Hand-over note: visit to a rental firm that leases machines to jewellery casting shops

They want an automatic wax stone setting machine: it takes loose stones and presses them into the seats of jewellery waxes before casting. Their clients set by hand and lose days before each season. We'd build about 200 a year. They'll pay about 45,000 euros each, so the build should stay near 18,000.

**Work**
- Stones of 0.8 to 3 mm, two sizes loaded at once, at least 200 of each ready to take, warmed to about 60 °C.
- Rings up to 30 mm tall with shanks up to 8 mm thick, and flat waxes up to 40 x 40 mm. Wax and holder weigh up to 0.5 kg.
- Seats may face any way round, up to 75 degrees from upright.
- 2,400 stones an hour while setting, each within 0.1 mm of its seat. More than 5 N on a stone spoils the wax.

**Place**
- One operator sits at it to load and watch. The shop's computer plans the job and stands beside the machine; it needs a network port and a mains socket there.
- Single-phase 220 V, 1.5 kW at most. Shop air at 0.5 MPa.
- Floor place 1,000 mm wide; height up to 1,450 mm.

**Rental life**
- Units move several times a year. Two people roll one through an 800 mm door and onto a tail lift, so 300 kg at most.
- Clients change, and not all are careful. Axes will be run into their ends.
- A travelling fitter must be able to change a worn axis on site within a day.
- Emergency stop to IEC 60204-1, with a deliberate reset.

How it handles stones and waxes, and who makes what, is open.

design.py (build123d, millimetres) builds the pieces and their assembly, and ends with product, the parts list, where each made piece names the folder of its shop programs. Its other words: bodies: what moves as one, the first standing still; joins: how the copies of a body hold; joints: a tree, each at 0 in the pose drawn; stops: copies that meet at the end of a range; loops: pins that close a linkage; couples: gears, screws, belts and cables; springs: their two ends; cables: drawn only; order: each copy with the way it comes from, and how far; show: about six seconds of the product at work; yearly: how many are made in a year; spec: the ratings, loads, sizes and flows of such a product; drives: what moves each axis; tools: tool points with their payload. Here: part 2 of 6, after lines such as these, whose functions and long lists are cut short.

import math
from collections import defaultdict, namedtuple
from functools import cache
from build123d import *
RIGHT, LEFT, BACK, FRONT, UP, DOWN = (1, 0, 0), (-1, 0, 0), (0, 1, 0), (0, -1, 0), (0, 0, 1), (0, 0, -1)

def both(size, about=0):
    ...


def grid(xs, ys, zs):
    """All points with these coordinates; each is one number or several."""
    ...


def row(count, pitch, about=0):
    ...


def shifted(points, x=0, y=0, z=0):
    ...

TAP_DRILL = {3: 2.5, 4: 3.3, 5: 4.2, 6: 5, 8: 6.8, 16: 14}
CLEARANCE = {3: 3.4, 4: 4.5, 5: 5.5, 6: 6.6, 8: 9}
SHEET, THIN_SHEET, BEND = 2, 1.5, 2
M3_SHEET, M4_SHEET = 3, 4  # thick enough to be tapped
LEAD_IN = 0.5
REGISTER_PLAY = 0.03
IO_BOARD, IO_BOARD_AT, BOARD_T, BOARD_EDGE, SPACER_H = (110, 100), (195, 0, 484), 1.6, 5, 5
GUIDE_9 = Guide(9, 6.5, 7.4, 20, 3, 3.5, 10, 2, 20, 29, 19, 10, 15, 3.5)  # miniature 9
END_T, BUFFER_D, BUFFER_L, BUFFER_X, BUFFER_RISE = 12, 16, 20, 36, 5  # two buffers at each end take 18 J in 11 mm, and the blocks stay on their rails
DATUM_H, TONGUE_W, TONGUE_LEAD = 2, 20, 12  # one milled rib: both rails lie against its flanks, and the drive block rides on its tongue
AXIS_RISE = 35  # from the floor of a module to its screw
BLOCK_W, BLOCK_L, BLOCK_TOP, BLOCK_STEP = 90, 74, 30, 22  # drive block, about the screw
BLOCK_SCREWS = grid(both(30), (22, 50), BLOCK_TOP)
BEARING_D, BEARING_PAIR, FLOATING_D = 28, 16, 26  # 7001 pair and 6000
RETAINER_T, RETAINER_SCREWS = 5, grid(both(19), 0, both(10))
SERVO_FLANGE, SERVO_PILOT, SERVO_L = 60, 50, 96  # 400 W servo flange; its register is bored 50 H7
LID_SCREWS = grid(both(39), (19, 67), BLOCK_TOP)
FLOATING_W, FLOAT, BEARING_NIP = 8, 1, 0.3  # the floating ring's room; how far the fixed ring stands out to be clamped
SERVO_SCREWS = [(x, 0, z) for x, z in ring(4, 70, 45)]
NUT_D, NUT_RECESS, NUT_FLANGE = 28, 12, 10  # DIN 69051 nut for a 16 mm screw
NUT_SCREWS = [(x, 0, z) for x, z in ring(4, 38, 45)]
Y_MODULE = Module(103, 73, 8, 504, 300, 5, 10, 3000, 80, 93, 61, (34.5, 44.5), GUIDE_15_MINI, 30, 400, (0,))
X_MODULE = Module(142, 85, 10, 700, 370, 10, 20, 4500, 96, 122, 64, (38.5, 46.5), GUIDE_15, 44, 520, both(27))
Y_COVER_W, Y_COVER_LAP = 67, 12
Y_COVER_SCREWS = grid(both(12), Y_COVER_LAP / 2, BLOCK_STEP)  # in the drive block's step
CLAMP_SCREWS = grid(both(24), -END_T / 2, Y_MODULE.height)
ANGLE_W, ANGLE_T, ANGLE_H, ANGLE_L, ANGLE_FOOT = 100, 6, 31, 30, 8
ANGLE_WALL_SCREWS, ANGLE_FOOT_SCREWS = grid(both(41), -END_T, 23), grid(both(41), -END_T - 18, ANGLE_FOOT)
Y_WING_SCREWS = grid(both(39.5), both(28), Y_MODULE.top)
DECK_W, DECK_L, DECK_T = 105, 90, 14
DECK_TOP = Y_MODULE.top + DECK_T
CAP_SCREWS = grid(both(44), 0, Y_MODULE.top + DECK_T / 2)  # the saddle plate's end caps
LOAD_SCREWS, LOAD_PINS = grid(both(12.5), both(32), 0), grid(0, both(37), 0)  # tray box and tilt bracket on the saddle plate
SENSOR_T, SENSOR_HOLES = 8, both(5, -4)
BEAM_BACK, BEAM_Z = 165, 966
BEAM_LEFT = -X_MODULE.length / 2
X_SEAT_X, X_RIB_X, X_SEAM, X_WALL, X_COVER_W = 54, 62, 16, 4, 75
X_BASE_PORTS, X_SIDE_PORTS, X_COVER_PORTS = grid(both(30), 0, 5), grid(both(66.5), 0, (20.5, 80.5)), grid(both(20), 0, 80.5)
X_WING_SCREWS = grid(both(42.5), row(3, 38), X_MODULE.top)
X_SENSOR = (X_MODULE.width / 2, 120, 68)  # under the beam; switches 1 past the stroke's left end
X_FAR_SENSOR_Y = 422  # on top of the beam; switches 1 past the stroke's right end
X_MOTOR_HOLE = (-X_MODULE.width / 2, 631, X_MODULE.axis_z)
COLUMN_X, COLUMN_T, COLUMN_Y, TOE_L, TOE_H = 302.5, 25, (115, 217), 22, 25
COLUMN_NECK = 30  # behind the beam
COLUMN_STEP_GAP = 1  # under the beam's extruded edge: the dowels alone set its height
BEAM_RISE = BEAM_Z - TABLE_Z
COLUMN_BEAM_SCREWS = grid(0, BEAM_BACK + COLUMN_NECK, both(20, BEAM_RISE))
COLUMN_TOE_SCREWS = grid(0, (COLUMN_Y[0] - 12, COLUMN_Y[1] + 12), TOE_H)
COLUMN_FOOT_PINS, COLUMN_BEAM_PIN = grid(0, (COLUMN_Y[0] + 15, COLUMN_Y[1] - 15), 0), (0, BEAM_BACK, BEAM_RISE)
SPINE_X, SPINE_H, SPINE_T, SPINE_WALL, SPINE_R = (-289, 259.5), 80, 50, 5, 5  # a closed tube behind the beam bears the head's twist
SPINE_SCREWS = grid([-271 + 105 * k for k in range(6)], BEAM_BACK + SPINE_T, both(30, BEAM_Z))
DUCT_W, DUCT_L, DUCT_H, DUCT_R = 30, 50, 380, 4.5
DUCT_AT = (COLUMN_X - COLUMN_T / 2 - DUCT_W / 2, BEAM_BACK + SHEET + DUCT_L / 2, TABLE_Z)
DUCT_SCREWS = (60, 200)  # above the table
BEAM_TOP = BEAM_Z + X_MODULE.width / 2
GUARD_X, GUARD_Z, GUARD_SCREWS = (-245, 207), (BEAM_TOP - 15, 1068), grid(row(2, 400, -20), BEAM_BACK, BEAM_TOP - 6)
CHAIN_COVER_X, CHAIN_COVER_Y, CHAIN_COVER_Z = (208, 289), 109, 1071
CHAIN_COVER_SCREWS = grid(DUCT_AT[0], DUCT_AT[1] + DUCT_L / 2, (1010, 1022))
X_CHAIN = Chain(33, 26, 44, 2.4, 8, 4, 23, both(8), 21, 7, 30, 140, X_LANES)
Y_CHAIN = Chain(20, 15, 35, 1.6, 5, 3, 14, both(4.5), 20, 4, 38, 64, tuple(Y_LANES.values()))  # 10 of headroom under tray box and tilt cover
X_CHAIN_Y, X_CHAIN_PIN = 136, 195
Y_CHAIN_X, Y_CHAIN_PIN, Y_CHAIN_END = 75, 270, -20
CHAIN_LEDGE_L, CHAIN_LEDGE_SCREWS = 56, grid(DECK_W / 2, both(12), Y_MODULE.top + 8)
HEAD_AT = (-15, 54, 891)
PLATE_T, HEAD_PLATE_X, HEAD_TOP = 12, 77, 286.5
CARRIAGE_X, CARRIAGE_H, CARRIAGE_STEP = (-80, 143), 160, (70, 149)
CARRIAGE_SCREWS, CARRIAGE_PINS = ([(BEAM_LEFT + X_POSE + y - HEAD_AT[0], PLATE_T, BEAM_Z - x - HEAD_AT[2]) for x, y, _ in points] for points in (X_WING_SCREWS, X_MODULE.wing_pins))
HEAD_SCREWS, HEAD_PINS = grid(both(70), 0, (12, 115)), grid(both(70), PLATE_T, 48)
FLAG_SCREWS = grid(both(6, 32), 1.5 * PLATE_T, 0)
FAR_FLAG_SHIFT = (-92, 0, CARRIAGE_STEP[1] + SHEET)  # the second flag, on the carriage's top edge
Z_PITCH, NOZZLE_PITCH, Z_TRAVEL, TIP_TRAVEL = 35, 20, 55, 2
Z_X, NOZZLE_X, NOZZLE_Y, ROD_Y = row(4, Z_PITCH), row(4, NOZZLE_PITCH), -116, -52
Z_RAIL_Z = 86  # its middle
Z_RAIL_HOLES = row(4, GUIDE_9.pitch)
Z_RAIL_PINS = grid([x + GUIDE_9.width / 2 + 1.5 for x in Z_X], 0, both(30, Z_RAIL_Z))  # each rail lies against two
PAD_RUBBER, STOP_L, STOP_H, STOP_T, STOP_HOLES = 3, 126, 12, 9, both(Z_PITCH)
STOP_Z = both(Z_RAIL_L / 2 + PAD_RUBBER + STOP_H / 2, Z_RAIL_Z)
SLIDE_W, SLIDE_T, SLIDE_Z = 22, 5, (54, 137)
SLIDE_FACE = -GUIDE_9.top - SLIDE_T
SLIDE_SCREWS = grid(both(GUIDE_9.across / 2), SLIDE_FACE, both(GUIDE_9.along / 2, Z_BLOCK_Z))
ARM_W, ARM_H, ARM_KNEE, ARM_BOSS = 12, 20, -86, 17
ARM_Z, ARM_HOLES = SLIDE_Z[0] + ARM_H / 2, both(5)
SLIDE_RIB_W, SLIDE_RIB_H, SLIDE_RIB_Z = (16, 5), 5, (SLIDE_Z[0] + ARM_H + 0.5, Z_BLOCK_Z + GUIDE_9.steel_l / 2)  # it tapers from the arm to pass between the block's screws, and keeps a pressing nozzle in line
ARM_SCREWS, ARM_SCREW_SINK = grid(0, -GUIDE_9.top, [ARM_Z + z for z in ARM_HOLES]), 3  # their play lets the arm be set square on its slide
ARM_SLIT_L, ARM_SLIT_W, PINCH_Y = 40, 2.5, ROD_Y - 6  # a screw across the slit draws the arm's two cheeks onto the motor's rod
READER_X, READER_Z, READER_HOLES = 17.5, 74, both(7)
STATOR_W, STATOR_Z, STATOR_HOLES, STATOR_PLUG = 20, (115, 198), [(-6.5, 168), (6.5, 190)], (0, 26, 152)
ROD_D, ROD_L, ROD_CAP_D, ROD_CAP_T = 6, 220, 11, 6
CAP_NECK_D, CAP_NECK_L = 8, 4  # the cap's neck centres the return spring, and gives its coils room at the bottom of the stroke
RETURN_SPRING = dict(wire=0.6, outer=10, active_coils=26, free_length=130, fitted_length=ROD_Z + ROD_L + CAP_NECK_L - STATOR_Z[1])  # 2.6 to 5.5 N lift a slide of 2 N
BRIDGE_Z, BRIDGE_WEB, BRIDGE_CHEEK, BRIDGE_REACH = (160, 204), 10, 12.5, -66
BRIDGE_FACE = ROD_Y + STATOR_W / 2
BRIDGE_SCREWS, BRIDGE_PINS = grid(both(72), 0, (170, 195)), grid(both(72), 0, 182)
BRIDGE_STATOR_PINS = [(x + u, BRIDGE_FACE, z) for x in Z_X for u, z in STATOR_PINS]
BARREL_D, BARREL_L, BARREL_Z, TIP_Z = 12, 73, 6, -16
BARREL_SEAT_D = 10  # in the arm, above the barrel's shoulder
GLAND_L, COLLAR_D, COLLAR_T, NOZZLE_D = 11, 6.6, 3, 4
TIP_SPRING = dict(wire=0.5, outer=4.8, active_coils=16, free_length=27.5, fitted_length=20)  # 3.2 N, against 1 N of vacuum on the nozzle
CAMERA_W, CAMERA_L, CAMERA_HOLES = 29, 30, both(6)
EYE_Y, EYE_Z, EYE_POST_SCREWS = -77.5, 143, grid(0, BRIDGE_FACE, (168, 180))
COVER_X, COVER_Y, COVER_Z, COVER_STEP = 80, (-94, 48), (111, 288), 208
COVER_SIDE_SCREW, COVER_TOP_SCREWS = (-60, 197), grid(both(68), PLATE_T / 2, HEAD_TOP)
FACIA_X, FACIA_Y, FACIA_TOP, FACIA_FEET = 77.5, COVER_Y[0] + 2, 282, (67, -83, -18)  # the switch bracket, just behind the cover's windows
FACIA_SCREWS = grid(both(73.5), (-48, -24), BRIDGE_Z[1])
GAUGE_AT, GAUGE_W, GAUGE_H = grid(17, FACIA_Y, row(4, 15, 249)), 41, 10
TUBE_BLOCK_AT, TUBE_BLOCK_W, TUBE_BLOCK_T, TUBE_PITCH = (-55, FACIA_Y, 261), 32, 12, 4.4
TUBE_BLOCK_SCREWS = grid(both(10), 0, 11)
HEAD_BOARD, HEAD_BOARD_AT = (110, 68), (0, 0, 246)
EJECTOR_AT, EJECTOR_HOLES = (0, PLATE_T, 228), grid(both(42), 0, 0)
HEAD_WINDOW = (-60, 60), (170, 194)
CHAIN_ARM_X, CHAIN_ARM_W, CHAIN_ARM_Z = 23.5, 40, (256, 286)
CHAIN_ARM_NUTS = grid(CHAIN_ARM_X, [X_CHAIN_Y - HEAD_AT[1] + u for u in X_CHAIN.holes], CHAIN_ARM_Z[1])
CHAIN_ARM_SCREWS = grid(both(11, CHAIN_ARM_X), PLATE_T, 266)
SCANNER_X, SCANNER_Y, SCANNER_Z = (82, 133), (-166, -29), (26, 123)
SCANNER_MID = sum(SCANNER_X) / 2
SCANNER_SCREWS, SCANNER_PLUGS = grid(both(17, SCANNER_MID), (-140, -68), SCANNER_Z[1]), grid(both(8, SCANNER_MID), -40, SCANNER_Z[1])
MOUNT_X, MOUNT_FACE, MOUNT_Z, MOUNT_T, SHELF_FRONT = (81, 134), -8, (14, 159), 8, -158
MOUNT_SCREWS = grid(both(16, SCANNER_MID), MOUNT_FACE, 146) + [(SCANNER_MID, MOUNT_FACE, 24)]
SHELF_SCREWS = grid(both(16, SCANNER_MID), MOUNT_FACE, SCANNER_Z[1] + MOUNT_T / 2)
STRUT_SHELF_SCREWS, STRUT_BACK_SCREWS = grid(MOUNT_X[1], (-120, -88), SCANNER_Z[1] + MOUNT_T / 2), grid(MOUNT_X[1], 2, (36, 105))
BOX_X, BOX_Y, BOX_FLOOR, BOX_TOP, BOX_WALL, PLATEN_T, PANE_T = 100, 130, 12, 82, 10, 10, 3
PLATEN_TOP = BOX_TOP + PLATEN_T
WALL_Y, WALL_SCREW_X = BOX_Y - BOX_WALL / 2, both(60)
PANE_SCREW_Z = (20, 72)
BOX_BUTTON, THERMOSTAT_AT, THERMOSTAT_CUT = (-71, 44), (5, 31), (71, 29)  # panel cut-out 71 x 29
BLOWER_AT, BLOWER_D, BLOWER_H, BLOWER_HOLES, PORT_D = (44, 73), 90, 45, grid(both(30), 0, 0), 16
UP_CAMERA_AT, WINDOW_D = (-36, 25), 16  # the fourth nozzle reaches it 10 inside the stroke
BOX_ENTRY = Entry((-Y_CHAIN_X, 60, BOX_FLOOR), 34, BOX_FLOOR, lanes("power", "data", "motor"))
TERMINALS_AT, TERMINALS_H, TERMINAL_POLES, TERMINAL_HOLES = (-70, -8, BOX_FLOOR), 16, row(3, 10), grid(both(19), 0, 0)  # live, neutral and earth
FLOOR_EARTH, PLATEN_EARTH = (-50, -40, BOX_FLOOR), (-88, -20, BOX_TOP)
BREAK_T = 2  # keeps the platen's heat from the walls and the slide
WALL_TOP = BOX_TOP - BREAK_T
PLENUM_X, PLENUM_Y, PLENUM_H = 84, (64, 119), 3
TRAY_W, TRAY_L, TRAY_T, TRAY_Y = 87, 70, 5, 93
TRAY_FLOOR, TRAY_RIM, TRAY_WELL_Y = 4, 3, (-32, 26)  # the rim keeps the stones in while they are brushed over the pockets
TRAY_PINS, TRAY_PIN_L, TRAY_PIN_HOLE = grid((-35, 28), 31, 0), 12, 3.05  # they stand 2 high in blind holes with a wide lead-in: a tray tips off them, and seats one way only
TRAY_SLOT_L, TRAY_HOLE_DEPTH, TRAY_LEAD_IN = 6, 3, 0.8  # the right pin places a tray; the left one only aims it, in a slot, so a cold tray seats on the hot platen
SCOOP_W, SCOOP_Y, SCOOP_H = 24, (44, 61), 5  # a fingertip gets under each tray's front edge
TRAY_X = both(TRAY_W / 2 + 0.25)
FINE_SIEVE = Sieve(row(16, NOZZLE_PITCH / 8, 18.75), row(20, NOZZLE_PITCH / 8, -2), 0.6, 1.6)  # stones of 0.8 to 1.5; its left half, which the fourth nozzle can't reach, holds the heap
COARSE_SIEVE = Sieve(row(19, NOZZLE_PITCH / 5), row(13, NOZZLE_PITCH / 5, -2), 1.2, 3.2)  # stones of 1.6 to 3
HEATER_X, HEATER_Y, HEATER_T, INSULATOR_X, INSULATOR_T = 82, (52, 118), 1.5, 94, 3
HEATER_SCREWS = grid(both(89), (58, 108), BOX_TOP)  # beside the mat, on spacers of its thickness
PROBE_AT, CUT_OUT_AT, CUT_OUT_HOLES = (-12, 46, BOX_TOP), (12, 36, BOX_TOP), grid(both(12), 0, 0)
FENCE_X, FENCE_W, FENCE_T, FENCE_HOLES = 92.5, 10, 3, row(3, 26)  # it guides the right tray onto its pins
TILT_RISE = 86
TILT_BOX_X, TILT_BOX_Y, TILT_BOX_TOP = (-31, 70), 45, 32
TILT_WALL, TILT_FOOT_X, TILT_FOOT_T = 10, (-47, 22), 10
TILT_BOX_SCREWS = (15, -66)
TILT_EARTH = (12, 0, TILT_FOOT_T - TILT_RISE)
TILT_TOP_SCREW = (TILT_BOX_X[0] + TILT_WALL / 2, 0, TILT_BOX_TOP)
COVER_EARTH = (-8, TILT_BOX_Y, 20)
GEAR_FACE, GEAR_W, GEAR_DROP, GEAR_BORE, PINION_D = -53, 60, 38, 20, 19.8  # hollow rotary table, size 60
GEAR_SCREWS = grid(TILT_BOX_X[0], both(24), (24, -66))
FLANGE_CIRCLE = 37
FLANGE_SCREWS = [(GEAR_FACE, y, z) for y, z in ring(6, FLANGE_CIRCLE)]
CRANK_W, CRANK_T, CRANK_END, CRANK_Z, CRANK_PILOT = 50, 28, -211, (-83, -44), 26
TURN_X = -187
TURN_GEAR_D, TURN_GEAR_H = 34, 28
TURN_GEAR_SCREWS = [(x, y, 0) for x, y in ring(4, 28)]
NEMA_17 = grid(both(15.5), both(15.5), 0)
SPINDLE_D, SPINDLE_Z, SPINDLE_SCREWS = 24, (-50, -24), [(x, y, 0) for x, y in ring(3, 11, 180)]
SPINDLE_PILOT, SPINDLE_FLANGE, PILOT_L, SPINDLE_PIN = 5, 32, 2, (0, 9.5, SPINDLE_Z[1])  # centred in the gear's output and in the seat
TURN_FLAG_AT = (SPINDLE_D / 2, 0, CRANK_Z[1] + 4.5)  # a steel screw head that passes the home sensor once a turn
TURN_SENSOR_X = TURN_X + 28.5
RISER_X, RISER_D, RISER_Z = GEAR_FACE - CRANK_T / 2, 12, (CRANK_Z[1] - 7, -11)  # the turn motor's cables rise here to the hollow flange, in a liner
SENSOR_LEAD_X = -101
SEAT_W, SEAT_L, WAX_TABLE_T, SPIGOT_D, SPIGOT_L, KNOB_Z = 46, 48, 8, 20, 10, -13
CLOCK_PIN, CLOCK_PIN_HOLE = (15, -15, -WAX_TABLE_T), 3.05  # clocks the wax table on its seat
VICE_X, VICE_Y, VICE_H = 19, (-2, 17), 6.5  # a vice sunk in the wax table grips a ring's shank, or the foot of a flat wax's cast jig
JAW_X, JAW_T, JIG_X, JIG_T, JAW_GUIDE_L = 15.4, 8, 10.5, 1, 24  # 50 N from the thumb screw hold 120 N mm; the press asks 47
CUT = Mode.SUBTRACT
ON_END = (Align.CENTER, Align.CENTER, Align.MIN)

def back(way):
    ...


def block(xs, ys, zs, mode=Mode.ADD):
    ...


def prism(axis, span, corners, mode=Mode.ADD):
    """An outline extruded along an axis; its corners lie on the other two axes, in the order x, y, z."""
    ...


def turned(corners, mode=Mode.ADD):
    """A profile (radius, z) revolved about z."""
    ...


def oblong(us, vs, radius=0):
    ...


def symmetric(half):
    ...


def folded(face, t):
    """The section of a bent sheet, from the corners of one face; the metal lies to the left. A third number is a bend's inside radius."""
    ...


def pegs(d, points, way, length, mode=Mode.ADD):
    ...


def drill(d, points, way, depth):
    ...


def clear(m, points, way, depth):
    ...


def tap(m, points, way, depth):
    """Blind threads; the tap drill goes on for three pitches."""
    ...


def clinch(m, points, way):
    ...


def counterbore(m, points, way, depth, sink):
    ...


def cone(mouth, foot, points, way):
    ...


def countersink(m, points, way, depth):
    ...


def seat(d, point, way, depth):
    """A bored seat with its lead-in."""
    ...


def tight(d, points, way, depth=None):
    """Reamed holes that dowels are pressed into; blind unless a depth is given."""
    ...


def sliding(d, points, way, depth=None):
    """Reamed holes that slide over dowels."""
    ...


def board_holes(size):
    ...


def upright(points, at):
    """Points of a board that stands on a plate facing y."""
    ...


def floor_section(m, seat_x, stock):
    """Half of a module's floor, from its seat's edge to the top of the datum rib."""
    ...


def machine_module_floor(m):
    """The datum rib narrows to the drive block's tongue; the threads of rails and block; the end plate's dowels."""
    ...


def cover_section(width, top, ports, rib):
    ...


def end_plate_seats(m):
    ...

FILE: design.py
@cache
def make_cover_clamp():
    z = Y_MODULE.height
    with BuildPart() as clamp:
        prism("z", (z, z + THIN_SHEET), oblong(both(Y_COVER_W / 2), (1 - END_T, 14), 3))
        clear(3, CLAMP_SCREWS, UP, THIN_SHEET)
    return clamp.part


def module_angle_section():
    face, toe = -END_T - ANGLE_T, -END_T - ANGLE_L
    return [(-END_T, 0), (-END_T, ANGLE_H), (face, ANGLE_H), (face, ANGLE_FOOT), (toe, ANGLE_FOOT), (toe, 0)]


@cache
def make_module_angle():
    with BuildPart() as angle:
        prism("x", both(ANGLE_W / 2), module_angle_section())
        clear(5, ANGLE_WALL_SCREWS, FRONT, ANGLE_T)
        clear(5, ANGLE_FOOT_SCREWS, DOWN, ANGLE_FOOT)
    return angle.part


def nut_housing(m):
    """The recess for the nut's flange, its seat and its screws."""
    face = NUT_RECESS - m.saddle_l / 2
    prism("z", (0, m.top), [(-31, -m.saddle_l), (31, -m.saddle_l), (31, face, 6.5), (-31, face, 6.5)], CUT)
    seat(NUT_D, (0, face, m.axis_z), BACK, 48)
    drill(20, [(0, m.saddle_l / 2, m.axis_z)], FRONT, m.saddle_l - NUT_RECESS - 48)
    tap(5, shifted(NUT_SCREWS, y=face, z=m.axis_z), BACK, 12)
    clear(m.guide.screw, m.deck_screws, DOWN, m.deck - m.seat_z)
    tight(3, m.wing_pins, DOWN)


@cache
def make_y_saddle():
    m = Y_MODULE
    with BuildPart() as saddle:
        block(both(m.saddle_w / 2), both(m.saddle_l / 2), (m.seat_z, m.deck))
        block((1 - m.keel_x, m.keel_x), both(m.saddle_l / 2), (m.seat_z - DATUM_H, m.seat_z))
        for x, y, _ in Y_WING_SCREWS:  # four raised lands
            block(both((m.wing[1] - m.wing[0]) / 2, x), both(m.saddle_l / 2 - abs(y), y), (m.deck, m.top))
        nut_housing(m)
        tap(5, Y_WING_SCREWS, DOWN, 12)
    return saddle.part


@cache
def make_x_saddle():
    m, keel = X_MODULE, X_MODULE.keel_x - 1
    with BuildPart() as saddle:
        prism("y", both(m.saddle_l / 2), symmetric([(keel, m.axis_z - 21), (keel, m.seat_z), (m.saddle_w / 2, m.seat_z), (m.saddle_w / 2, m.deck),
                                                    (m.wing[1], m.deck), (m.wing[1], m.top), (m.wing[0], m.top), (m.wing[0], m.deck)]))
        block((keel, m.keel_x), both(m.saddle_l / 2), (m.axis_z - 21, m.seat_z))
        nut_housing(m)
        tap(4, X_WING_SCREWS, DOWN, 10)
    return saddle.part


@cache
def make_drive_block():
    """Origin on the screw's axis, in the front face."""
    wall = BEARING_PAIR + 4
    with BuildPart() as housing:
        prism("x", both(BLOCK_W / 2), [(0, -AXIS_RISE), (BLOCK_L, -AXIS_RISE), (BLOCK_L, BLOCK_TOP), (Y_COVER_LAP, BLOCK_TOP), (Y_COVER_LAP, BLOCK_STEP), (0, BLOCK_STEP)])
        prism("z", (-18, BLOCK_TOP), oblong(both(18), (wall, BLOCK_L - 10), 6.5), CUT)  # the key reaches the coupling here
        block(both((TONGUE_W + REGISTER_PLAY) / 2), (0, BLOCK_L), (-AXIS_RISE, DATUM_H + 0.5 - AXIS_RISE), CUT)
        prism("y", (0, BEARING_NIP), oblong(both(27), both(19), 6.5), CUT)
        seat(BEARING_D, (0, BEARING_NIP, 0), BACK, BEARING_PAIR - BEARING_NIP)
        drill(22, [(0, 0, 0)], BACK, wall + 1)
        seat(SERVO_PILOT, (0, BLOCK_L, 0), FRONT, 4)
        drill(32, [(0, BLOCK_L, 0)], FRONT, 14)  # a deep 17 mm socket reaches the lock nut through here
        tap(4, RETAINER_SCREWS + grid(both(BUFFER_X), 0, BUFFER_RISE), BACK, 9)
        tap(5, shifted(SERVO_SCREWS, y=BLOCK_L), FRONT, 12)
        tap(3, Y_COVER_SCREWS + LID_SCREWS, DOWN, 6)
        counterbore(5, BLOCK_SCREWS, DOWN, BLOCK_TOP + AXIS_RISE, 12)
    return housing.part


@cache
def make_coupling_lid():
    with BuildPart() as lid:
        prism("z", (BLOCK_TOP, BLOCK_TOP + THIN_SHEET), oblong(both(BLOCK_W / 2 - 0.5), (Y_COVER_LAP + 0.5, BLOCK_L - 0.5), 2))
        clear(3, LID_SCREWS, UP, THIN_SHEET)
    return lid.part


@cache
def make_bearing_retainer():
    with BuildPart() as retainer:
        prism("y", (-RETAINER_T, 0), oblong(both(26), both(18), 4))
        drill(22, [(0, 0, 0)], FRONT, RETAINER_T)
        countersink(4, shifted(RETAINER_SCREWS, y=-RETAINER_T), BACK, RETAINER_T)
    return retainer.part


@cache
def make_saddle_plate():
    with BuildPart() as plate:
        prism("z", (Y_MODULE.top, DECK_TOP), oblong(both(DECK_W / 2), both(DECK_L / 2), 1))
        counterbore(5, shifted(Y_WING_SCREWS, z=DECK_T), DOWN, DECK_T, 8)
        drill(5, shifted(LOAD_SCREWS, z=DECK_TOP), DOWN, DECK_T)
        tight(5, shifted(LOAD_PINS, z=DECK_TOP), DOWN, DECK_T)
        sliding(3, Y_MODULE.wing_pins, UP, DECK_T)
        for y, way in zip(both(DECK_L / 2), (BACK, FRONT)):
            tap(3, shifted(CAP_SCREWS, y=y), way, 6)
        for side, way in ((1, LEFT), (-1, RIGHT)):
            tap(4, [(side * x, y, z) for x, y, z in CHAIN_LEDGE_SCREWS], way, 8.5)
    return plate.part


@cache
def make_saddle_cap():
    with BuildPart() as cap:
        prism("y", (0, THIN_SHEET), oblong(both(DECK_W / 2 - 1), (Y_MODULE.top, DECK_TOP - 0.5), 1))
        clear(3, CAP_SCREWS, BACK, THIN_SHEET)
    return cap.part


@cache
def make_chain_ledge():
    """Carries the chain's moving end, and is the limit sensor's target."""
    x, low = DECK_W / 2, Y_CHAIN.rise - M3_SHEET
    with BuildPart() as ledge:
        prism("y", both(CHAIN_LEDGE_L / 2), folded([(x, DECK_TOP - 0.5), (x, low), (Y_CHAIN_X + Y_CHAIN.width / 2, low)], M3_SHEET))
        clear(4, CHAIN_LEDGE_SCREWS, RIGHT, M3_SHEET)
        drill(3, grid([Y_CHAIN_X + u for u in Y_CHAIN.holes], both(Y_CHAIN_END), low), UP, M3_SHEET)  # for either hand
    return ledge.part


def x_base_section(stock=0):
    m = X_MODULE
    return symmetric([(m.width / 2, 0, 1), (m.width / 2, X_SEAM), (X_RIB_X, X_SEAM), (X_RIB_X, m.floor - 1), *floor_section(m, X_SEAT_X, stock)])


def tap_both_ends(ports):
    tap(4, ports, BACK, 10)
    tap(4, shifted(ports, y=X_MODULE.length), FRONT, 10)


@cache
def make_beam_base():
    m = X_MODULE
    with BuildPart() as base:
        prism("y", (0, m.length), x_base_section())
        machine_module_floor(m)
        drill(6, [(BEAM_RISE - z, x - BEAM_LEFT, 0) for x in both(COLUMN_X) for _, _, z in COLUMN_BEAM_SCREWS] + [(BEAM_Z - z, x - BEAM_LEFT, 0) for x, _, z in SPINE_SCREWS], UP, m.datum_top)
        sliding(5, grid(0, both(COLUMN_X, -BEAM_LEFT), 0), UP, m.datum_top)
        tap(4, [(BEAM_Z - z, x - BEAM_LEFT, 0) for x, _, z in GUARD_SCREWS], UP, 8)
        tap_both_ends(X_BASE_PORTS)
    return base.part


@cache
def make_beam_spine():
    """Origin in the middle of its section, at x = 0."""
    with BuildPart() as spine:
        prism("x", SPINE_X, oblong(both(SPINE_T / 2), both(SPINE_H / 2), SPINE_R))
        prism("x", SPINE_X, oblong(both(SPINE_T / 2 - SPINE_WALL), both(SPINE_H / 2 - SPINE_WALL)), CUT)
        clear(6, [(x, SPINE_T / 2, z - BEAM_Z) for x, _, z in SPINE_SCREWS], FRONT, SPINE_T)
    return spine.part


def x_side_section(side):
    m, x, boss = X_MODULE, X_MODULE.width / 2, 9
    half = [(X_RIB_X, X_SEAM), (x, X_SEAM), (x, m.height, 2), (m.wing[1] + 1, m.height), (m.wing[1] + 1, m.height - 3), (X_RIB_X, m.height - 3),
            (X_RIB_X, m.height - boss), (x - X_WALL, m.height - boss), (x - X_WALL, X_SEAM + boss), (X_RIB_X, X_SEAM + boss)]
    return [(side * c[0], *c[1:]) for c in half]


@cache
def make_beam_top_cover():
    with BuildPart() as cover:
        prism("y", (0, X_MODULE.length), x_side_section(-1))
        tap_both_ends(X_SIDE_PORTS[:2])
        drill(18, [X_MOTOR_HOLE], RIGHT, X_WALL)
        drill(3, [(-X_SENSOR[0], X_FAR_SENSOR_Y, X_SENSOR[2] + v) for v in SENSOR_HOLES], RIGHT, X_WALL)
        holes = [(-X_MODULE.width / 2, X_CHAIN_PIN + X_CHAIN.reach - BEAM_LEFT, BEAM_BACK - X_CHAIN_Y + u) for u in X_CHAIN.holes]
        drill(4, holes, RIGHT, X_MODULE.width / 2 - X_RIB_X)
    return cover.part


@cache
def make_beam_bottom_cover():
    with BuildPart() as cover:
        prism("y", (0, X_MODULE.length), x_side_section(1))
        tap_both_ends(X_SIDE_PORTS[2:])
        drill(3, [(X_SENSOR[0], X_SENSOR[1], X_SENSOR[2] + v) for v in SENSOR_HOLES], LEFT, X_WALL)
    return cover.part


def x_cover_section():
    return cover_section(X_COVER_W, X_MODULE.height, X_COVER_PORTS, 9)


@cache
def make_beam_front_cover():
    with BuildPart() as cover:
        prism("y", (0, X_MODULE.length), x_cover_section())
        tap_both_ends(X_COVER_PORTS)
    return cover.part


@cache
def make_beam_end_plate():
    m = X_MODULE
    with BuildPart() as plate:
        prism("y", (-END_T, 0), oblong(both(m.width / 2), (0, m.height), 2))
        end_plate_seats(m)
        clear(4, X_BASE_PORTS + X_SIDE_PORTS + X_COVER_PORTS, FRONT, END_T)
    return plate.part


@cache
def make_column():
    (front, rear), step, top = COLUMN_Y, BEAM_RISE - X_MODULE.width / 2 - COLUMN_STEP_GAP, BEAM_RISE + 58
    neck = BEAM_BACK + COLUMN_NECK
    with BuildPart() as column:
        prism("x", both(COLUMN_T / 2), [(front - TOE_L, 0), (rear + TOE_L, 0), (rear + TOE_L, TOE_H), (rear, TOE_H, 5), (rear, step - 20), (neck, step + 20, 20), (neck, top),
                                        (BEAM_BACK, top), (BEAM_BACK, step), (front, step), (front, TOE_H, 5), (front - TOE_L, TOE_H)])
        drill(11, [(COLUMN_T / 2, BEAM_BACK - 1, step + 1)], LEFT, COLUMN_T)  # relief for the beam's corner
        clear(8, COLUMN_TOE_SCREWS, DOWN, TOE_H)
        clear(6, COLUMN_BEAM_SCREWS, FRONT, COLUMN_NECK)
        sliding(5, COLUMN_FOOT_PINS, UP)
        tight(5, [COLUMN_BEAM_PIN], BACK)
        counterbore(3, grid(COLUMN_T / 2, DUCT_AT[1], DUCT_SCREWS), LEFT, COLUMN_T, 3)
    return column.part


@cache
def make_cable_duct():
    with BuildPart() as duct:
        with BuildSketch():
            RectangleRounded(DUCT_W, DUCT_L, DUCT_R)
            RectangleRounded(DUCT_W - 2 * M3_SHEET, DUCT_L - 2 * M3_SHEET, DUCT_R - M3_SHEET, mode=CUT)
        extrude(amount=DUCT_H)
        drill(3, grid(DUCT_W / 2, 0, DUCT_SCREWS), LEFT, M3_SHEET)
        drill(3, shifted(CHAIN_COVER_SCREWS, *back(DUCT_AT)), FRONT, M3_SHEET)
    return duct.part


@cache
def make_chain_guard():
    with BuildPart() as guard:
        prism("y", (BEAM_BACK, BEAM_BACK + SHEET), oblong(GUARD_X, GUARD_Z, 3))
        clear(4, GUARD_SCREWS, BACK, SHEET)
    return guard.part


@cache
def make_chain_cover():
    rear = DUCT_AT[1] + DUCT_L / 2 + THIN_SHEET
    with BuildPart() as cover:
        prism("x", CHAIN_COVER_X, folded([(rear, 1004), (rear, CHAIN_COVER_Z), (CHAIN_COVER_Y, CHAIN_COVER_Z), (CHAIN_COVER_Y, BEAM_TOP + 1.5)], THIN_SHEET))
        clear(3, CHAIN_COVER_SCREWS, BACK, THIN_SHEET)
    return cover.part

# ======== Head
@cache
def make_carriage_plate():
    with BuildPart() as plate:
        (left, right), (step_x, step_z) = CARRIAGE_X, CARRIAGE_STEP
        prism("y", (PLATE_T, 2 * PLATE_T), [(left, 0, 3), (right, 0, 3), (right, CARRIAGE_H, 3), (step_x, CARRIAGE_H, 2), (step_x, step_z, 8.5), (left, step_z, 3)])
        sliding(3, CARRIAGE_PINS, BACK, PLATE_T)
        tight(5, HEAD_PINS, BACK, PLATE_T)
        counterbore(4, CARRIAGE_SCREWS, BACK, PLATE_T, 4.5)
        drill(5, [(x, PLATE_T, z) for x, _, z in HEAD_SCREWS + MOUNT_SCREWS], BACK, PLATE_T)
        tap(3, FLAG_SCREWS, UP, 7)
        tap(3, shifted(FLAG_SCREWS, FAR_FLAG_SHIFT[0], 0, step_z), DOWN, 7)
    return plate.part


@cache
def make_home_flag():
    (left, y, _), (right, _, _) = FLAG_SCREWS
    with BuildPart() as flag:
        prism("z", (-SHEET, 0), oblong((left - 5, right + 5), (y - 5, y + 12), 2))
        clear(3, FLAG_SCREWS, DOWN, SHEET)
    return flag.part


@cache
def make_head_plate():
    rails = grid(Z_X, 0, [Z_RAIL_Z + z for z in Z_RAIL_HOLES])
    readers = grid([x + READER_X for x in Z_X], 0, [READER_Z + z for z in READER_HOLES])
    with BuildPart() as plate:
        prism("y", (0, PLATE_T), oblong(both(HEAD_PLATE_X), (0, HEAD_TOP), 3))
        prism("y", (0, PLATE_T), oblong(*HEAD_WINDOW, 8), CUT)  # cables and tubes pass here
        drill(3, rails + readers + grid(STOP_HOLES, 0, STOP_Z) + upright(board_holes(HEAD_BOARD), HEAD_BOARD_AT), BACK, PLATE_T)
        drill(4, shifted(EJECTOR_HOLES, *EJECTOR_AT) + CHAIN_ARM_SCREWS, FRONT, PLATE_T)
        clear(4, BRIDGE_SCREWS, BACK, PLATE_T)
        clear(5, HEAD_SCREWS, BACK, PLATE_T)
        sliding(5, HEAD_PINS, FRONT, PLATE_T)
        tight(3, Z_RAIL_PINS + BRIDGE_PINS, BACK, PLATE_T)
        tap(3, COVER_TOP_SCREWS, DOWN, 8)
    return plate.part


@cache
def make_stop_bar():
    with BuildPart() as bar:
        block(both(STOP_L / 2), (-STOP_T, 0), both(STOP_H / 2))
        countersink(3, grid(STOP_HOLES, -STOP_T, 0), BACK, STOP_T)
    return bar.part


@cache
def make_stop_pad():
    with BuildPart() as pad:
        block(both(STOP_L / 2), (-STOP_T, -1), both(PAD_RUBBER / 2))
    return pad.part


@cache
def make_motor_bridge():
    x = COVER_X - THIN_SHEET
    inner, rear = x - BRIDGE_CHEEK, BRIDGE_FACE + BRIDGE_WEB
    with BuildPart() as bridge:
        prism("z", BRIDGE_Z, symmetric([(inner, rear, 8), (inner, 0), (x, 0), (x, BRIDGE_REACH), (inner + 4, BRIDGE_REACH), (inner + 4, BRIDGE_FACE, 6.5)]))
        drill(3, [(v + u, BRIDGE_FACE, z) for v in Z_X for u, z in STATOR_HOLES] + EYE_POST_SCREWS, BACK, BRIDGE_WEB + 2)
        tap(4, BRIDGE_SCREWS, FRONT, 10)
        tight(3, BRIDGE_STATOR_PINS, BACK)
        sliding(3, BRIDGE_PINS, FRONT)
        tap(3, FACIA_SCREWS, DOWN, 6)
        for side, way in ((1, LEFT), (-1, RIGHT)):
            drill(3, [(side * x, *COVER_SIDE_SCREW)], way, BRIDGE_CHEEK - 4)
    return bridge.part


@cache
def make_z_slide():
    with BuildPart() as slide:
        prism("y", (SLIDE_FACE, -GUIDE_9.top), oblong(both(SLIDE_W / 2), SLIDE_Z, 2))
        prism("y", (SLIDE_FACE - SLIDE_RIB_H, SLIDE_FACE), symmetric([(width / 2, z, 1) for width, z in zip(SLIDE_RIB_W, SLIDE_RIB_Z)]))
        clear(3, SLIDE_SCREWS, BACK, SLIDE_T)
        counterbore(3, ARM_SCREWS, FRONT, SLIDE_T, ARM_SCREW_SINK)
    return slide.part


def nozzle_arm(crank):
    """From the slide to the nozzle, which stands that far to the side; turned over, it serves the other hand."""
    w, boss, rear = ARM_W / 2, ARM_BOSS / 2, NOZZLE_Y + 9
    with BuildPart() as arm:
        prism("z", both(ARM_H / 2), [(-w, SLIDE_FACE), (-w, ARM_KNEE - 5, 4), (crank - boss, rear - 3, 4), (crank - boss, NOZZLE_Y - 10, 6), (crank + boss, NOZZLE_Y - 10, 6),
                                     (crank + boss, rear + 2, 4), (w, ARM_KNEE, 6), (w, SLIDE_FACE)])
        for d, x, y in ((BARREL_SEAT_D, crank, NOZZLE_Y), (ROD_D, 0, ROD_Y)):
            seat(d, (x, y, ARM_H / 2), DOWN, ARM_H)
            cone(d + 2 * LEAD_IN, d, [(x, y, -ARM_H / 2)], UP)
        with BuildSketch(), Locations((0, ROD_Y)):
            SlotOverall(ARM_SLIT_L, ARM_SLIT_W, rotation=90)
        extrude(amount=ARM_H / 2, both=True, mode=CUT)
        clear(3, [(-w, PINCH_Y, 0)], RIGHT, w)
        drill(3, [(w, PINCH_Y, 0)], LEFT, w)
        drill(3, [(crank, NOZZLE_Y - 10, 0)], BACK, 6)
        tap(3, grid(0, SLIDE_FACE, ARM_HOLES), FRONT, 8)
    return arm.part


@cache
def make_outer_nozzle_arm():
    return nozzle_arm(NOZZLE_X[0] - Z_X[0])


@cache
def make_inner_nozzle_arm():
    return nozzle_arm(NOZZLE_X[1] - Z_X[1])


BARREL_STEP = GLAND_L + COLLAR_T + TIP_TRAVEL  # where the nozzle's collar stops
BARREL_SPRING_SEAT = GLAND_L + COLLAR_T + TIP_SPRING["fitted_length"]
BARREL_R, BARREL_BORE, SPRING_BORE, FITTING_M, FITTING_DEPTH = BARREL_D / 2, 3.5, 5.2, 5, 6
BARREL_SEAT_R, BARREL_SHOULDER = (BARREL_SEAT_D - REGISTER_PLAY) / 2, ARM_Z - ARM_H / 2 - BARREL_Z  # the shoulder sets the tip's height and takes the press
BARREL_TOP = [(BARREL_SEAT_R - LEAD_IN, BARREL_L), (BARREL_SEAT_R, BARREL_L - LEAD_IN), (BARREL_SEAT_R, BARREL_SHOULDER), (BARREL_R, BARREL_SHOULDER)]
GLAND_M, GLAND_RELIEF, GLAND_NECK, GLAND_HEAD_D, GLAND_HEAD_L = 8, 2, 6.4, 10, 9  # it guides the nozzle over 20, to 13 from the tip
GLAND_FLATS, GLAND_FLATS_L = 8, 6
NOZZLE_BOTTOM, NOZZLE_TOP, NOZZLE_R = TIP_Z - BARREL_Z, GLAND_L + COLLAR_T, (NOZZLE_D - REGISTER_PLAY) / 2
NOZZLE_BORE, TIP_D, TIP_BORE, TIP_BORE_L = 2.8, 0.7, 0.4, 3  # the tip lies within a 0.8 stone, and its bore within that stone's table
NOZZLE_PROFILE = [(TIP_D / 2, NOZZLE_BOTTOM), (NOZZLE_R, NOZZLE_BOTTOM + TIP_BORE_L), (NOZZLE_R, GLAND_L), (COLLAR_D / 2, GLAND_L), (COLLAR_D / 2, NOZZLE_TOP)]


@cache
def make_nozzle_barrel():
    """Origin in its lower end, as for gland and nozzle."""
    r = BARREL_R
    with BuildPart() as barrel:
        turned([(0, BARREL_L), *BARREL_TOP, (r, LEAD_IN), (r - LEAD_IN, 0), (0, 0)])
        drill(GLAND_M, [(0, 0, 0)], UP, GLAND_L + GLAND_RELIEF)
        drill(TAP_DRILL[GLAND_M], [(0, 0, 0)], UP, BARREL_STEP)
        drill(SPRING_BORE, [(0, 0, 0)], UP, BARREL_SPRING_SEAT)
        drill(BARREL_BORE, [(0, 0, 0)], UP, BARREL_L)
        tap(FITTING_M, [(0, 0, BARREL_L)], DOWN, FITTING_DEPTH)
    return barrel.part


@cache
def make_nozzle_gland():
    bore, head, neck, crest = NOZZLE_D / 2, GLAND_HEAD_D / 2, GLAND_NECK / 2, GLAND_M / 2
    with BuildPart() as gland:
        turned([(bore, -GLAND_HEAD_L), (head - LEAD_IN, -GLAND_HEAD_L), (head, LEAD_IN - GLAND_HEAD_L), (head, 0), (neck, 0), (neck, GLAND_RELIEF), (crest, GLAND_RELIEF),
                (crest, GLAND_L - crest + neck), (neck, GLAND_L), (bore, GLAND_L)])
        for side in (-1, 1):
            block(both(head), (side * GLAND_FLATS / 2, side * head), (-GLAND_HEAD_L, GLAND_FLATS_L - GLAND_HEAD_L), CUT)
    return gland.part


@cache
def make_nozzle():
    with BuildPart() as nozzle:
        turned([(0, NOZZLE_BOTTOM), *NOZZLE_PROFILE, (0, NOZZLE_TOP)])
        drill(NOZZLE_BORE, [(0, 0, NOZZLE_TOP)], DOWN, NOZZLE_TOP - NOZZLE_BOTTOM - TIP_BORE_L)
        drill(TIP_BORE, [(0, 0, NOZZLE_BOTTOM)], UP, TIP_BORE_L)
    return nozzle.part


def coil(spring):
    with BuildPart() as tube:
        Cylinder(spring["outer"] / 2, spring["fitted_length"], align=ON_END)
        Cylinder(spring["outer"] / 2 - spring["wire"], spring["fitted_length"], align=ON_END, mode=CUT)
    return tube.part


@cache
def make_tip_spring():
    return coil(TIP_SPRING)


@cache
def make_return_spring():
    return coil(RETURN_SPRING)


@cache
def make_rod_cap():
    bore, neck, r = CLEARANCE[3] / 2, CAP_NECK_D / 2, ROD_CAP_D / 2
    with BuildPart() as cap:
        turned([(bore, 0), (neck - LEAD_IN, 0), (neck, LEAD_IN), (neck, CAP_NECK_L), (r, CAP_NECK_L), (r, ROD_CAP_T - LEAD_IN), (r - LEAD_IN, ROD_CAP_T), (bore, ROD_CAP_T)])
    return cap.part


@cache
def make_camera_post():
    face = EYE_Y + CAMERA_W / 2
    with BuildPart() as post:
        block(both(7), (face, BRIDGE_FACE), (EYE_Z - 12, EYE_POST_SCREWS[1][2] + 6))
        clear(3, EYE_POST_SCREWS + grid(0, BRIDGE_FACE, [EYE_Z + z for z in CAMERA_HOLES]), FRONT, BRIDGE_FACE - face)
    return post.part


@cache
def make_head_cover():
    (front, rear), (low, top), root = COVER_Y, COVER_Z, 2 * THIN_SHEET
    with BuildPart() as cover:
        prism("z", (low, top - root), folded([(-COVER_X, rear), (-COVER_X, front), (COVER_X, front), (COVER_X, rear)], THIN_SHEET))
        prism("x", both(COVER_X - root), folded([(rear, top), (front, top), (front, low)], THIN_SHEET))
        for side in both(COVER_X - THIN_SHEET / 2):  # sides and top meet at the corners
            block(both(THIN_SHEET / 2, side), (front + root + 1, rear), (top - root, top - THIN_SHEET - 0.3))
        block(both(COVER_X), (front + root + 1, rear), (top - THIN_SHEET, top))
        block(both(COVER_X), (0, rear), (low, COVER_STEP), CUT)
        for x, _, z in GAUGE_AT:
            block(both(GAUGE_W / 2 + 0.5, x), (front, front + THIN_SHEET), both(GAUGE_H / 2 + 0.5, z), CUT)
        prism("y", (front, front + THIN_SHEET), oblong(*(both(TUBE_BLOCK_W / 2 + 0.5, v) for v in TUBE_BLOCK_AT[::2]), 2), CUT)
        clear(3, [(COVER_X, *COVER_SIDE_SCREW)], LEFT, 2 * COVER_X)
        clear(3, COVER_TOP_SCREWS, UP, THIN_SHEET)
    return cover.part


@cache
def make_switch_bracket():
    """Keeps the vacuum switches and the tube block on the head, so that the cover comes off without a plug being pulled."""
    face, low, (inner, notch, rear) = (FACIA_Y, FACIA_Y + THIN_SHEET), BRIDGE_Z[1], FACIA_FEET
    with BuildPart() as bracket:
        prism("x", both(FACIA_X), folded([(FACIA_Y, FACIA_TOP), (FACIA_Y, low), (rear, low)], THIN_SHEET))
        prism("z", (low, low + THIN_SHEET), symmetric([(inner, notch, 3), (inner, 0)]), CUT)
        for x, _, z in GAUGE_AT:
            block(both(GAUGE_W / 2 - 1, x), face, both(GAUGE_H / 2 - 0.5, z), CUT)
        prism("y", face, oblong(both(13, TUBE_BLOCK_AT[0]), both(5, TUBE_BLOCK_AT[2]), 3), CUT)
        clear(3, shifted(TUBE_BLOCK_SCREWS, *TUBE_BLOCK_AT), BACK, THIN_SHEET)
        clear(3, FACIA_SCREWS, UP, THIN_SHEET)
    return bracket.part


@cache
def make_tube_block():
    """The four vacuum tubes slide through its slot, and keep their slack inside the cover; origin in the middle of its back."""
    half = TUBE_BLOCK_W / 2
    with BuildPart() as guide:
        prism("y", (-TUBE_BLOCK_T, 0), oblong(both(half), both(half), 2))
        prism("y", (-TUBE_BLOCK_T, 0), oblong(both(2 * TUBE_PITCH + 0.7), both(3), 2.5), CUT)
        drill(3, TUBE_BLOCK_SCREWS, FRONT, TUBE_BLOCK_T)
    return guide.part


@cache
def make_chain_arm():
    (low, top), y = CHAIN_ARM_Z, X_CHAIN_Y - HEAD_AT[1]
    with BuildPart() as arm:
        prism("x", both(CHAIN_ARM_W / 2, CHAIN_ARM_X), folded([(y + X_CHAIN.width / 2, top), (PLATE_T, top), (PLATE_T, low)], SHEET))
        clear(4, CHAIN_ARM_SCREWS, BACK, SHEET)
        clinch(4, CHAIN_ARM_NUTS, DOWN)
    return arm.part


@cache
def make_scanner_back():
    thick = PLATE_T - MOUNT_FACE
    with BuildPart() as plate:
        prism("y", (MOUNT_FACE, PLATE_T), oblong(MOUNT_X, MOUNT_Z, 2))
        counterbore(5, MOUNT_SCREWS, BACK, thick, 4)
        drill(15, [(SCANNER_MID, MOUNT_FACE, MOUNT_SCREWS[0][2] + 2)], BACK, 2)
        counterbore(4, shifted(SHELF_SCREWS, y=thick), FRONT, thick, 8)
        tap(4, STRUT_BACK_SCREWS, LEFT, 10)
    return plate.part


@cache
def make_scanner_shelf():
    span = (SCANNER_Z[1], SCANNER_Z[1] + MOUNT_T)
    with BuildPart() as shelf:
        prism("z", span, oblong((SCANNER_X[0], MOUNT_X[1]), (SHELF_FRONT, MOUNT_FACE), 1))
        prism("z", span, oblong(both(16, SCANNER_MID), both(8, SCANNER_PLUGS[0][1]), 6), CUT)
        countersink(4, shifted(SCANNER_SCREWS, z=MOUNT_T), DOWN, MOUNT_T)
        tap(4, SHELF_SCREWS, FRONT, 10)
        tap(4, STRUT_SHELF_SCREWS, LEFT, 10)
    return shelf.part


@cache
def make_scanner_strut():
    span, top = (MOUNT_X[1], MOUNT_X[1] + MOUNT_T), SCANNER_Z[1] + MOUNT_T
    with BuildPart() as strut:
        prism("x", span, [(-138, top + 1, 2), (-138, top - 10, 4), (-40, 44, 6), (-40, MOUNT_Z[0], 2), (PLATE_T - 1, MOUNT_Z[0], 2), (PLATE_T - 1, top + 1, 2)])
        prism("x", span, [(-118, top - 10, 4), (-22, 46, 4), (MOUNT_FACE, 46, 4), (MOUNT_FACE, top - 10, 4)], CUT)
        countersink(4, shifted(STRUT_SHELF_SCREWS + STRUT_BACK_SCREWS, x=MOUNT_T), LEFT, MOUNT_T)
    return strut.part


def bare_board(size):
    with BuildPart() as board:
        Box(*size, BOARD_T, align=ON_END)
        drill(3.2, board_holes(size), UP, BOARD_T)
    return board.part


@cache
def make_head_board():
    return bare_board(HEAD_BOARD)


@cache
def make_io_board():
    return bare_board(IO_BOARD)


# ======== Tray box
@cache
def make_tray_floor():
    with BuildPart() as floor:
        prism("z", (0, BOX_FLOOR), oblong(both(BOX_X), both(BOX_Y), 2))
        clear(5, LOAD_SCREWS, UP, BOX_FLOOR)
        countersink(4, grid(WALL_SCREW_X, both(WALL_Y), 0) + shifted(BLOWER_HOLES, *BLOWER_AT), UP, BOX_FLOOR)
        countersink(3, [(UP_CAMERA_AT[0] + u, UP_CAMERA_AT[1], 0) for u in CAMERA_HOLES], UP, BOX_FLOOR)
        drill(BOX_ENTRY.hole, [BOX_ENTRY.at], DOWN, BOX_FLOOR)
        sliding(5, LOAD_PINS, UP, BOX_FLOOR)
        tap(3, shifted(TERMINAL_HOLES, *TERMINALS_AT), DOWN, 8)
        tap(4, [FLOOR_EARTH], DOWN, 5.5)
    return floor.part


def tray_wall():
    x = BOX_X - PANE_T
    with BuildPart() as wall:
        block(both(x), both(BOX_WALL / 2), (BOX_FLOOR, WALL_TOP))
        tap(4, grid(WALL_SCREW_X, 0, BOX_FLOOR), UP, 11.5)
        tap(4, grid(WALL_SCREW_X, 0, WALL_TOP), DOWN, 11.5)
        tap(3, grid(x, 0, PANE_SCREW_Z), LEFT, 8)
        tap(3, grid(-x, 0, PANE_SCREW_Z), RIGHT, 8)
    return wall.part


@cache
def make_tray_front():
    with BuildPart() as wall:
        add(tray_wall())
        drill(22.2, [(BOX_BUTTON[0], -BOX_WALL / 2, BOX_BUTTON[1])], BACK, BOX_WALL)  # 22 mm push button
        prism("y", both(BOX_WALL / 2), oblong(both(THERMOSTAT_CUT[0] / 2, THERMOSTAT_AT[0]), both(THERMOSTAT_CUT[1] / 2, THERMOSTAT_AT[1]), 3), CUT)
    return wall.part


@cache
def make_tray_back():
    with BuildPart() as wall:
        add(tray_wall())
        drill(10, grid(row(5, 14, -40), -BOX_WALL / 2, both(7, 36)), BACK, BOX_WALL)  # the blower's air leaves here
    return wall.part


@cache
def make_heat_break():
    with BuildPart() as strip:
        prism("z", (WALL_TOP, BOX_TOP), oblong(both(BOX_X - PANE_T - 0.5), both(BOX_WALL / 2), 1))
        clear(4, grid(WALL_SCREW_X, 0, WALL_TOP), UP, BREAK_T)
    return strip.part


@cache
def make_tray_pane():
    with BuildPart() as pane:
        block(both(PANE_T / 2), both(BOX_Y), (BOX_FLOOR + 0.3, BOX_TOP - 0.3))
        clear(3, grid(-PANE_T / 2, both(WALL_Y), PANE_SCREW_Z), RIGHT, PANE_T)
    return pane.part


TRAY_PIN_AT = [p for x in TRAY_X for p in shifted(TRAY_PINS, x, TRAY_Y, BOX_TOP)]


@cache
def make_platen():
    with BuildPart() as platen:
        prism("z", (BOX_TOP, PLATEN_TOP), oblong(both(BOX_X), both(BOX_Y), 2))
        prism("z", (PLATEN_TOP - PLENUM_H, PLATEN_TOP), oblong(both(PLENUM_X), PLENUM_Y, 7), CUT)  # spreads the suction under the trays
        drill(PORT_D + 0.2, [(*BLOWER_AT, BOX_TOP)], UP, PLATEN_T)
        drill(WINDOW_D - 3, [(*UP_CAMERA_AT, BOX_TOP)], UP, PLATEN_T)
        drill(WINDOW_D + 0.2, [(*UP_CAMERA_AT, PLATEN_TOP)], DOWN, 2)
        countersink(4, grid(WALL_SCREW_X, both(WALL_Y), PLATEN_TOP), DOWN, PLATEN_T)
        tight(3, TRAY_PIN_AT, UP, PLATEN_T)
        for x in TRAY_X:
            prism("z", (PLATEN_TOP - SCOOP_H, PLATEN_TOP), oblong(both(SCOOP_W / 2, x), SCOOP_Y, 7), CUT)
        tap(4, [PLATEN_EARTH], UP, 5.5)
        tap(3, HEATER_SCREWS + [PROBE_AT] + shifted(CUT_OUT_HOLES, *CUT_OUT_AT), UP, 6.5)
        tap(3, [(FENCE_X, TRAY_Y + y, PLATEN_TOP) for y in FENCE_HOLES], DOWN, 6)
    return platen.part


def heater_layer(half_width, span):
    with BuildPart() as layer:
        prism("z", span, oblong(both(half_width), HEATER_Y, 4))
        drill(PORT_D + 2, [(*BLOWER_AT, BOX_TOP)], DOWN, 10)
    return layer.part


@cache
def make_insulator():
    with BuildPart() as insulator:
        add(heater_layer(INSULATOR_X, (BOX_TOP - HEATER_T - INSULATOR_T, BOX_TOP - HEATER_T)))
        clear(3, HEATER_SCREWS, DOWN, 10)
    return insulator.part


def sieve_plate(sieve):
    pockets = grid(sieve.xs, sieve.ys, TRAY_FLOOR)
    with BuildPart() as tray:
        prism("z", (0, TRAY_T), oblong(both(TRAY_W / 2), both(TRAY_L / 2), 2))
        prism("z", (TRAY_FLOOR, TRAY_T), oblong(both(TRAY_W / 2 - TRAY_RIM), TRAY_WELL_Y, 5.5), CUT)
        with BuildSketch():
            with Locations(TRAY_PINS[0]):
                SlotOverall(TRAY_SLOT_L, TRAY_PIN_HOLE)
            with Locations(TRAY_PINS[1]):
                Circle(TRAY_PIN_HOLE / 2)
        extrude(amount=TRAY_HOLE_DEPTH, mode=CUT)
        chamfer([edge for mouth in tray.faces().sort_by(Axis.Z)[0].inner_wires() for edge in mouth.edges()], TRAY_LEAD_IN)
        drill(sieve.hole, pockets, DOWN, TRAY_FLOOR)
        cone(sieve.seat, sieve.hole, pockets, DOWN)
    return tray.part


@cache
def make_stone_tray():
    return sieve_plate(FINE_SIEVE)


@cache
def make_large_stone_tray():
    return sieve_plate(COARSE_SIEVE)


@cache
def make_tray_fence():
    with BuildPart() as fence:
        prism("z", (0, FENCE_T), oblong(both(FENCE_W / 2), both(TRAY_L / 2), 2))
        clear(3, grid(0, FENCE_HOLES, 0), UP, FENCE_T)
    return fence.part


# ======== Tilt-rotary unit
@cache
def make_tilt_bracket():
    left, right, sole = TILT_BOX_X[0], TILT_BOX_X[0] + TILT_WALL, TILT_FOOT_T - TILT_RISE
    y, top = TILT_BOX_Y - THIN_SHEET, TILT_BOX_TOP - THIN_SHEET
    with BuildPart() as bracket:
        prism("y", both(y), [(TILT_FOOT_X[0], -TILT_RISE), (TILT_FOOT_X[1], -TILT_RISE), (TILT_FOOT_X[1], sole), (right, sole), (right, top), (left, top), (left, sole), (TILT_FOOT_X[0], sole)])
        chamfer(bracket.edges().filter_by(Axis.X).group_by(Axis.Z)[-1], 2)  # room for the cover's bends
        tap(3, shifted([TILT_TOP_SCREW], z=-THIN_SHEET), DOWN, 8)
        drill(GEAR_BORE + 2, [(left, 0, 0)], RIGHT, TILT_WALL)
        prism("x", (left, right), oblong(both(22), both(22, -GEAR_DROP), 5), CUT)
        clear(4, GEAR_SCREWS, RIGHT, TILT_WALL)
        clear(5, shifted(LOAD_SCREWS, z=sole), DOWN, TILT_FOOT_T)
        drill(4, [TILT_EARTH], DOWN, TILT_FOOT_T)
        sliding(5, shifted(LOAD_PINS, z=sole), DOWN, TILT_FOOT_T)
        for side, way in ((1, FRONT), (-1, BACK)):
            tap(3, grid(left + TILT_WALL / 2, side * y, TILT_BOX_SCREWS), way, 8)
    return bracket.part


@cache
def make_tilt_cover():
    (left, right), y, top, low, root = TILT_BOX_X, TILT_BOX_Y, TILT_BOX_TOP, 0.5 - TILT_RISE, 2 * THIN_SHEET
    with BuildPart() as cover:
        prism("x", (left, right - root), folded([(y - root, top), (-y, top), (-y, low)], THIN_SHEET))
        prism("y", both(y - root), folded([(right, low), (right, top), (left, top)], THIN_SHEET))
        prism("z", (low, top - root), folded([(right, root - y), (right, y), (left, y)], THIN_SHEET))
        upright_seam, top_seam, edge = (low, top - root - 1), (left, right - root - 1), y - THIN_SHEET - 0.5
        block((right - root, right), (-y, THIN_SHEET - y), upright_seam)
        block((right - THIN_SHEET, right), (-edge, 0), upright_seam)
        block(top_seam, (y - THIN_SHEET, y), (top - root, top))
        block(top_seam, (0, edge), (top - THIN_SHEET, top))
        clear(3, grid(left + TILT_WALL / 2, -y, TILT_BOX_SCREWS), BACK, 2 * y)
        clear(3, [TILT_TOP_SCREW], DOWN, THIN_SHEET)
        clear(4, [COVER_EARTH], FRONT, THIN_SHEET)
    return cover.part


@cache
def make_tilt_arm():
    (low, top), inner, y = CRANK_Z, GEAR_FACE - CRANK_T, CRANK_W / 2
    with BuildPart() as arm:
        block((CRANK_END, GEAR_FACE), both(y), CRANK_Z)
        block((inner, GEAR_FACE), both(y), (top, 0))
        pegs(CRANK_W, [(inner, 0, 0)], RIGHT, CRANK_T)
        drill(CRANK_PILOT, [(GEAR_FACE, 0, 0)], LEFT, CRANK_T)
        cone(CRANK_PILOT + 2 * LEAD_IN, CRANK_PILOT, [(GEAR_FACE, 0, 0)], LEFT)
        countersink(4, shifted(FLANGE_SCREWS, x=-CRANK_T), RIGHT, CRANK_T)
        drill(3.3, grid(inner, 0, both(FLANGE_CIRCLE / 2)), RIGHT, 5)
        prism("z", (low, top - 7), oblong((TURN_X + 32, GEAR_FACE - 6), both(y - 5), 7), CUT)  # hollow from below
        drill(RISER_D, [(RISER_X, 0, low)], UP, -low - 5)
        drill(12, [(SENSOR_LEAD_X, 0, top)], DOWN, 7)
        tap(3, [(TURN_SENSOR_X - SENSOR_HOLES[1], 0, top)], DOWN, 7)
        drill(3, [(TURN_SENSOR_X - SENSOR_HOLES[0], 0, top)], DOWN, 7)
        seat(TURN_GEAR_D, (TURN_X, 0, low), UP, TURN_GEAR_H)
        drill(19, [(TURN_X, 0, top)], DOWN, top - low - TURN_GEAR_H)
        counterbore(3, shifted(TURN_GEAR_SCREWS, TURN_X, 0, top), DOWN, top - low - TURN_GEAR_H, 4)
        tap(3, shifted(NEMA_17, TURN_X, 0, low), UP, 7)
    return arm.part


def spindle_profile():
    (low, top), foot, post = SPINDLE_Z, 9, SPINDLE_D / 2
    pilot, flange = ((d - REGISTER_PLAY) / 2 for d in (SPINDLE_PILOT, SPINDLE_FLANGE))
    return [(pilot - LEAD_IN, low - PILOT_L), (pilot, low - PILOT_L + LEAD_IN), (pilot, low), (foot, low), (foot, CRANK_Z[1] + 1), (post, CRANK_Z[1] + 1), (post, top - 6), (flange, top - 6), (flange, top)]


@cache
def make_turn_spindle():
    low, top = SPINDLE_Z
    with BuildPart() as spindle:
        turned([(0, low - PILOT_L), *spindle_profile(), (0, top)])
        clear(3, shifted(SPINDLE_SCREWS, z=top), DOWN, top - low)
        tight(3, [SPINDLE_PIN], DOWN, 9)
        tap(3, [TURN_FLAG_AT], LEFT, 7)
    return spindle.part


@cache
def make_jig_seat():
    low, top = SPINDLE_Z[1], -WAX_TABLE_T
    with BuildPart() as clamp:
        prism("z", (low - PILOT_L, top), oblong(both(SEAT_W / 2), both(SEAT_L / 2), 3))
        seat(SPINDLE_FLANGE, (0, 0, low - PILOT_L), UP, PILOT_L)
        sliding(3, [SPINDLE_PIN], UP, 4)
        tight(3, [CLOCK_PIN], DOWN)
        seat(SPIGOT_D, (0, 0, top), DOWN, SPIGOT_L)
        counterbore(3, shifted(SPINDLE_SCREWS, z=top - SPIGOT_L), DOWN, top - SPIGOT_L - low, 3.2)
        drill(5, [(0, -SEAT_L / 2, KNOB_Z)], BACK, SEAT_L / 2 - SPIGOT_D / 2 + 1)
        prism("x", (-SEAT_W / 2, 1 - SEAT_W / 2), oblong(both(10), both(3.5, (low + top) / 2), 3), CUT)  # a recess in its left side
    return clamp.part


SPIGOT_FLAT, SPIGOT_R, SPIGOT_END = SPIGOT_D / 2 - 1.5, SPIGOT_D / 2 - 0.02, 0.5 - WAX_TABLE_T - SPIGOT_L

SPIGOT_NOSE = [(SPIGOT_R - 1, SPIGOT_END), (SPIGOT_R, SPIGOT_END + 1.7)]  # a taper, a narrow land and a groove: it can't cock on its way in
SPIGOT_GROOVE_R, SPIGOT_GROOVE_Z = 9.2, (SPIGOT_END + 2.7, SPIGOT_END + 4.7)
JAW_Y = (VICE_Y[0] + JIG_T, VICE_Y[0] + JIG_T + JAW_T)
JAW_Z = (0.2 - VICE_H, -0.2)
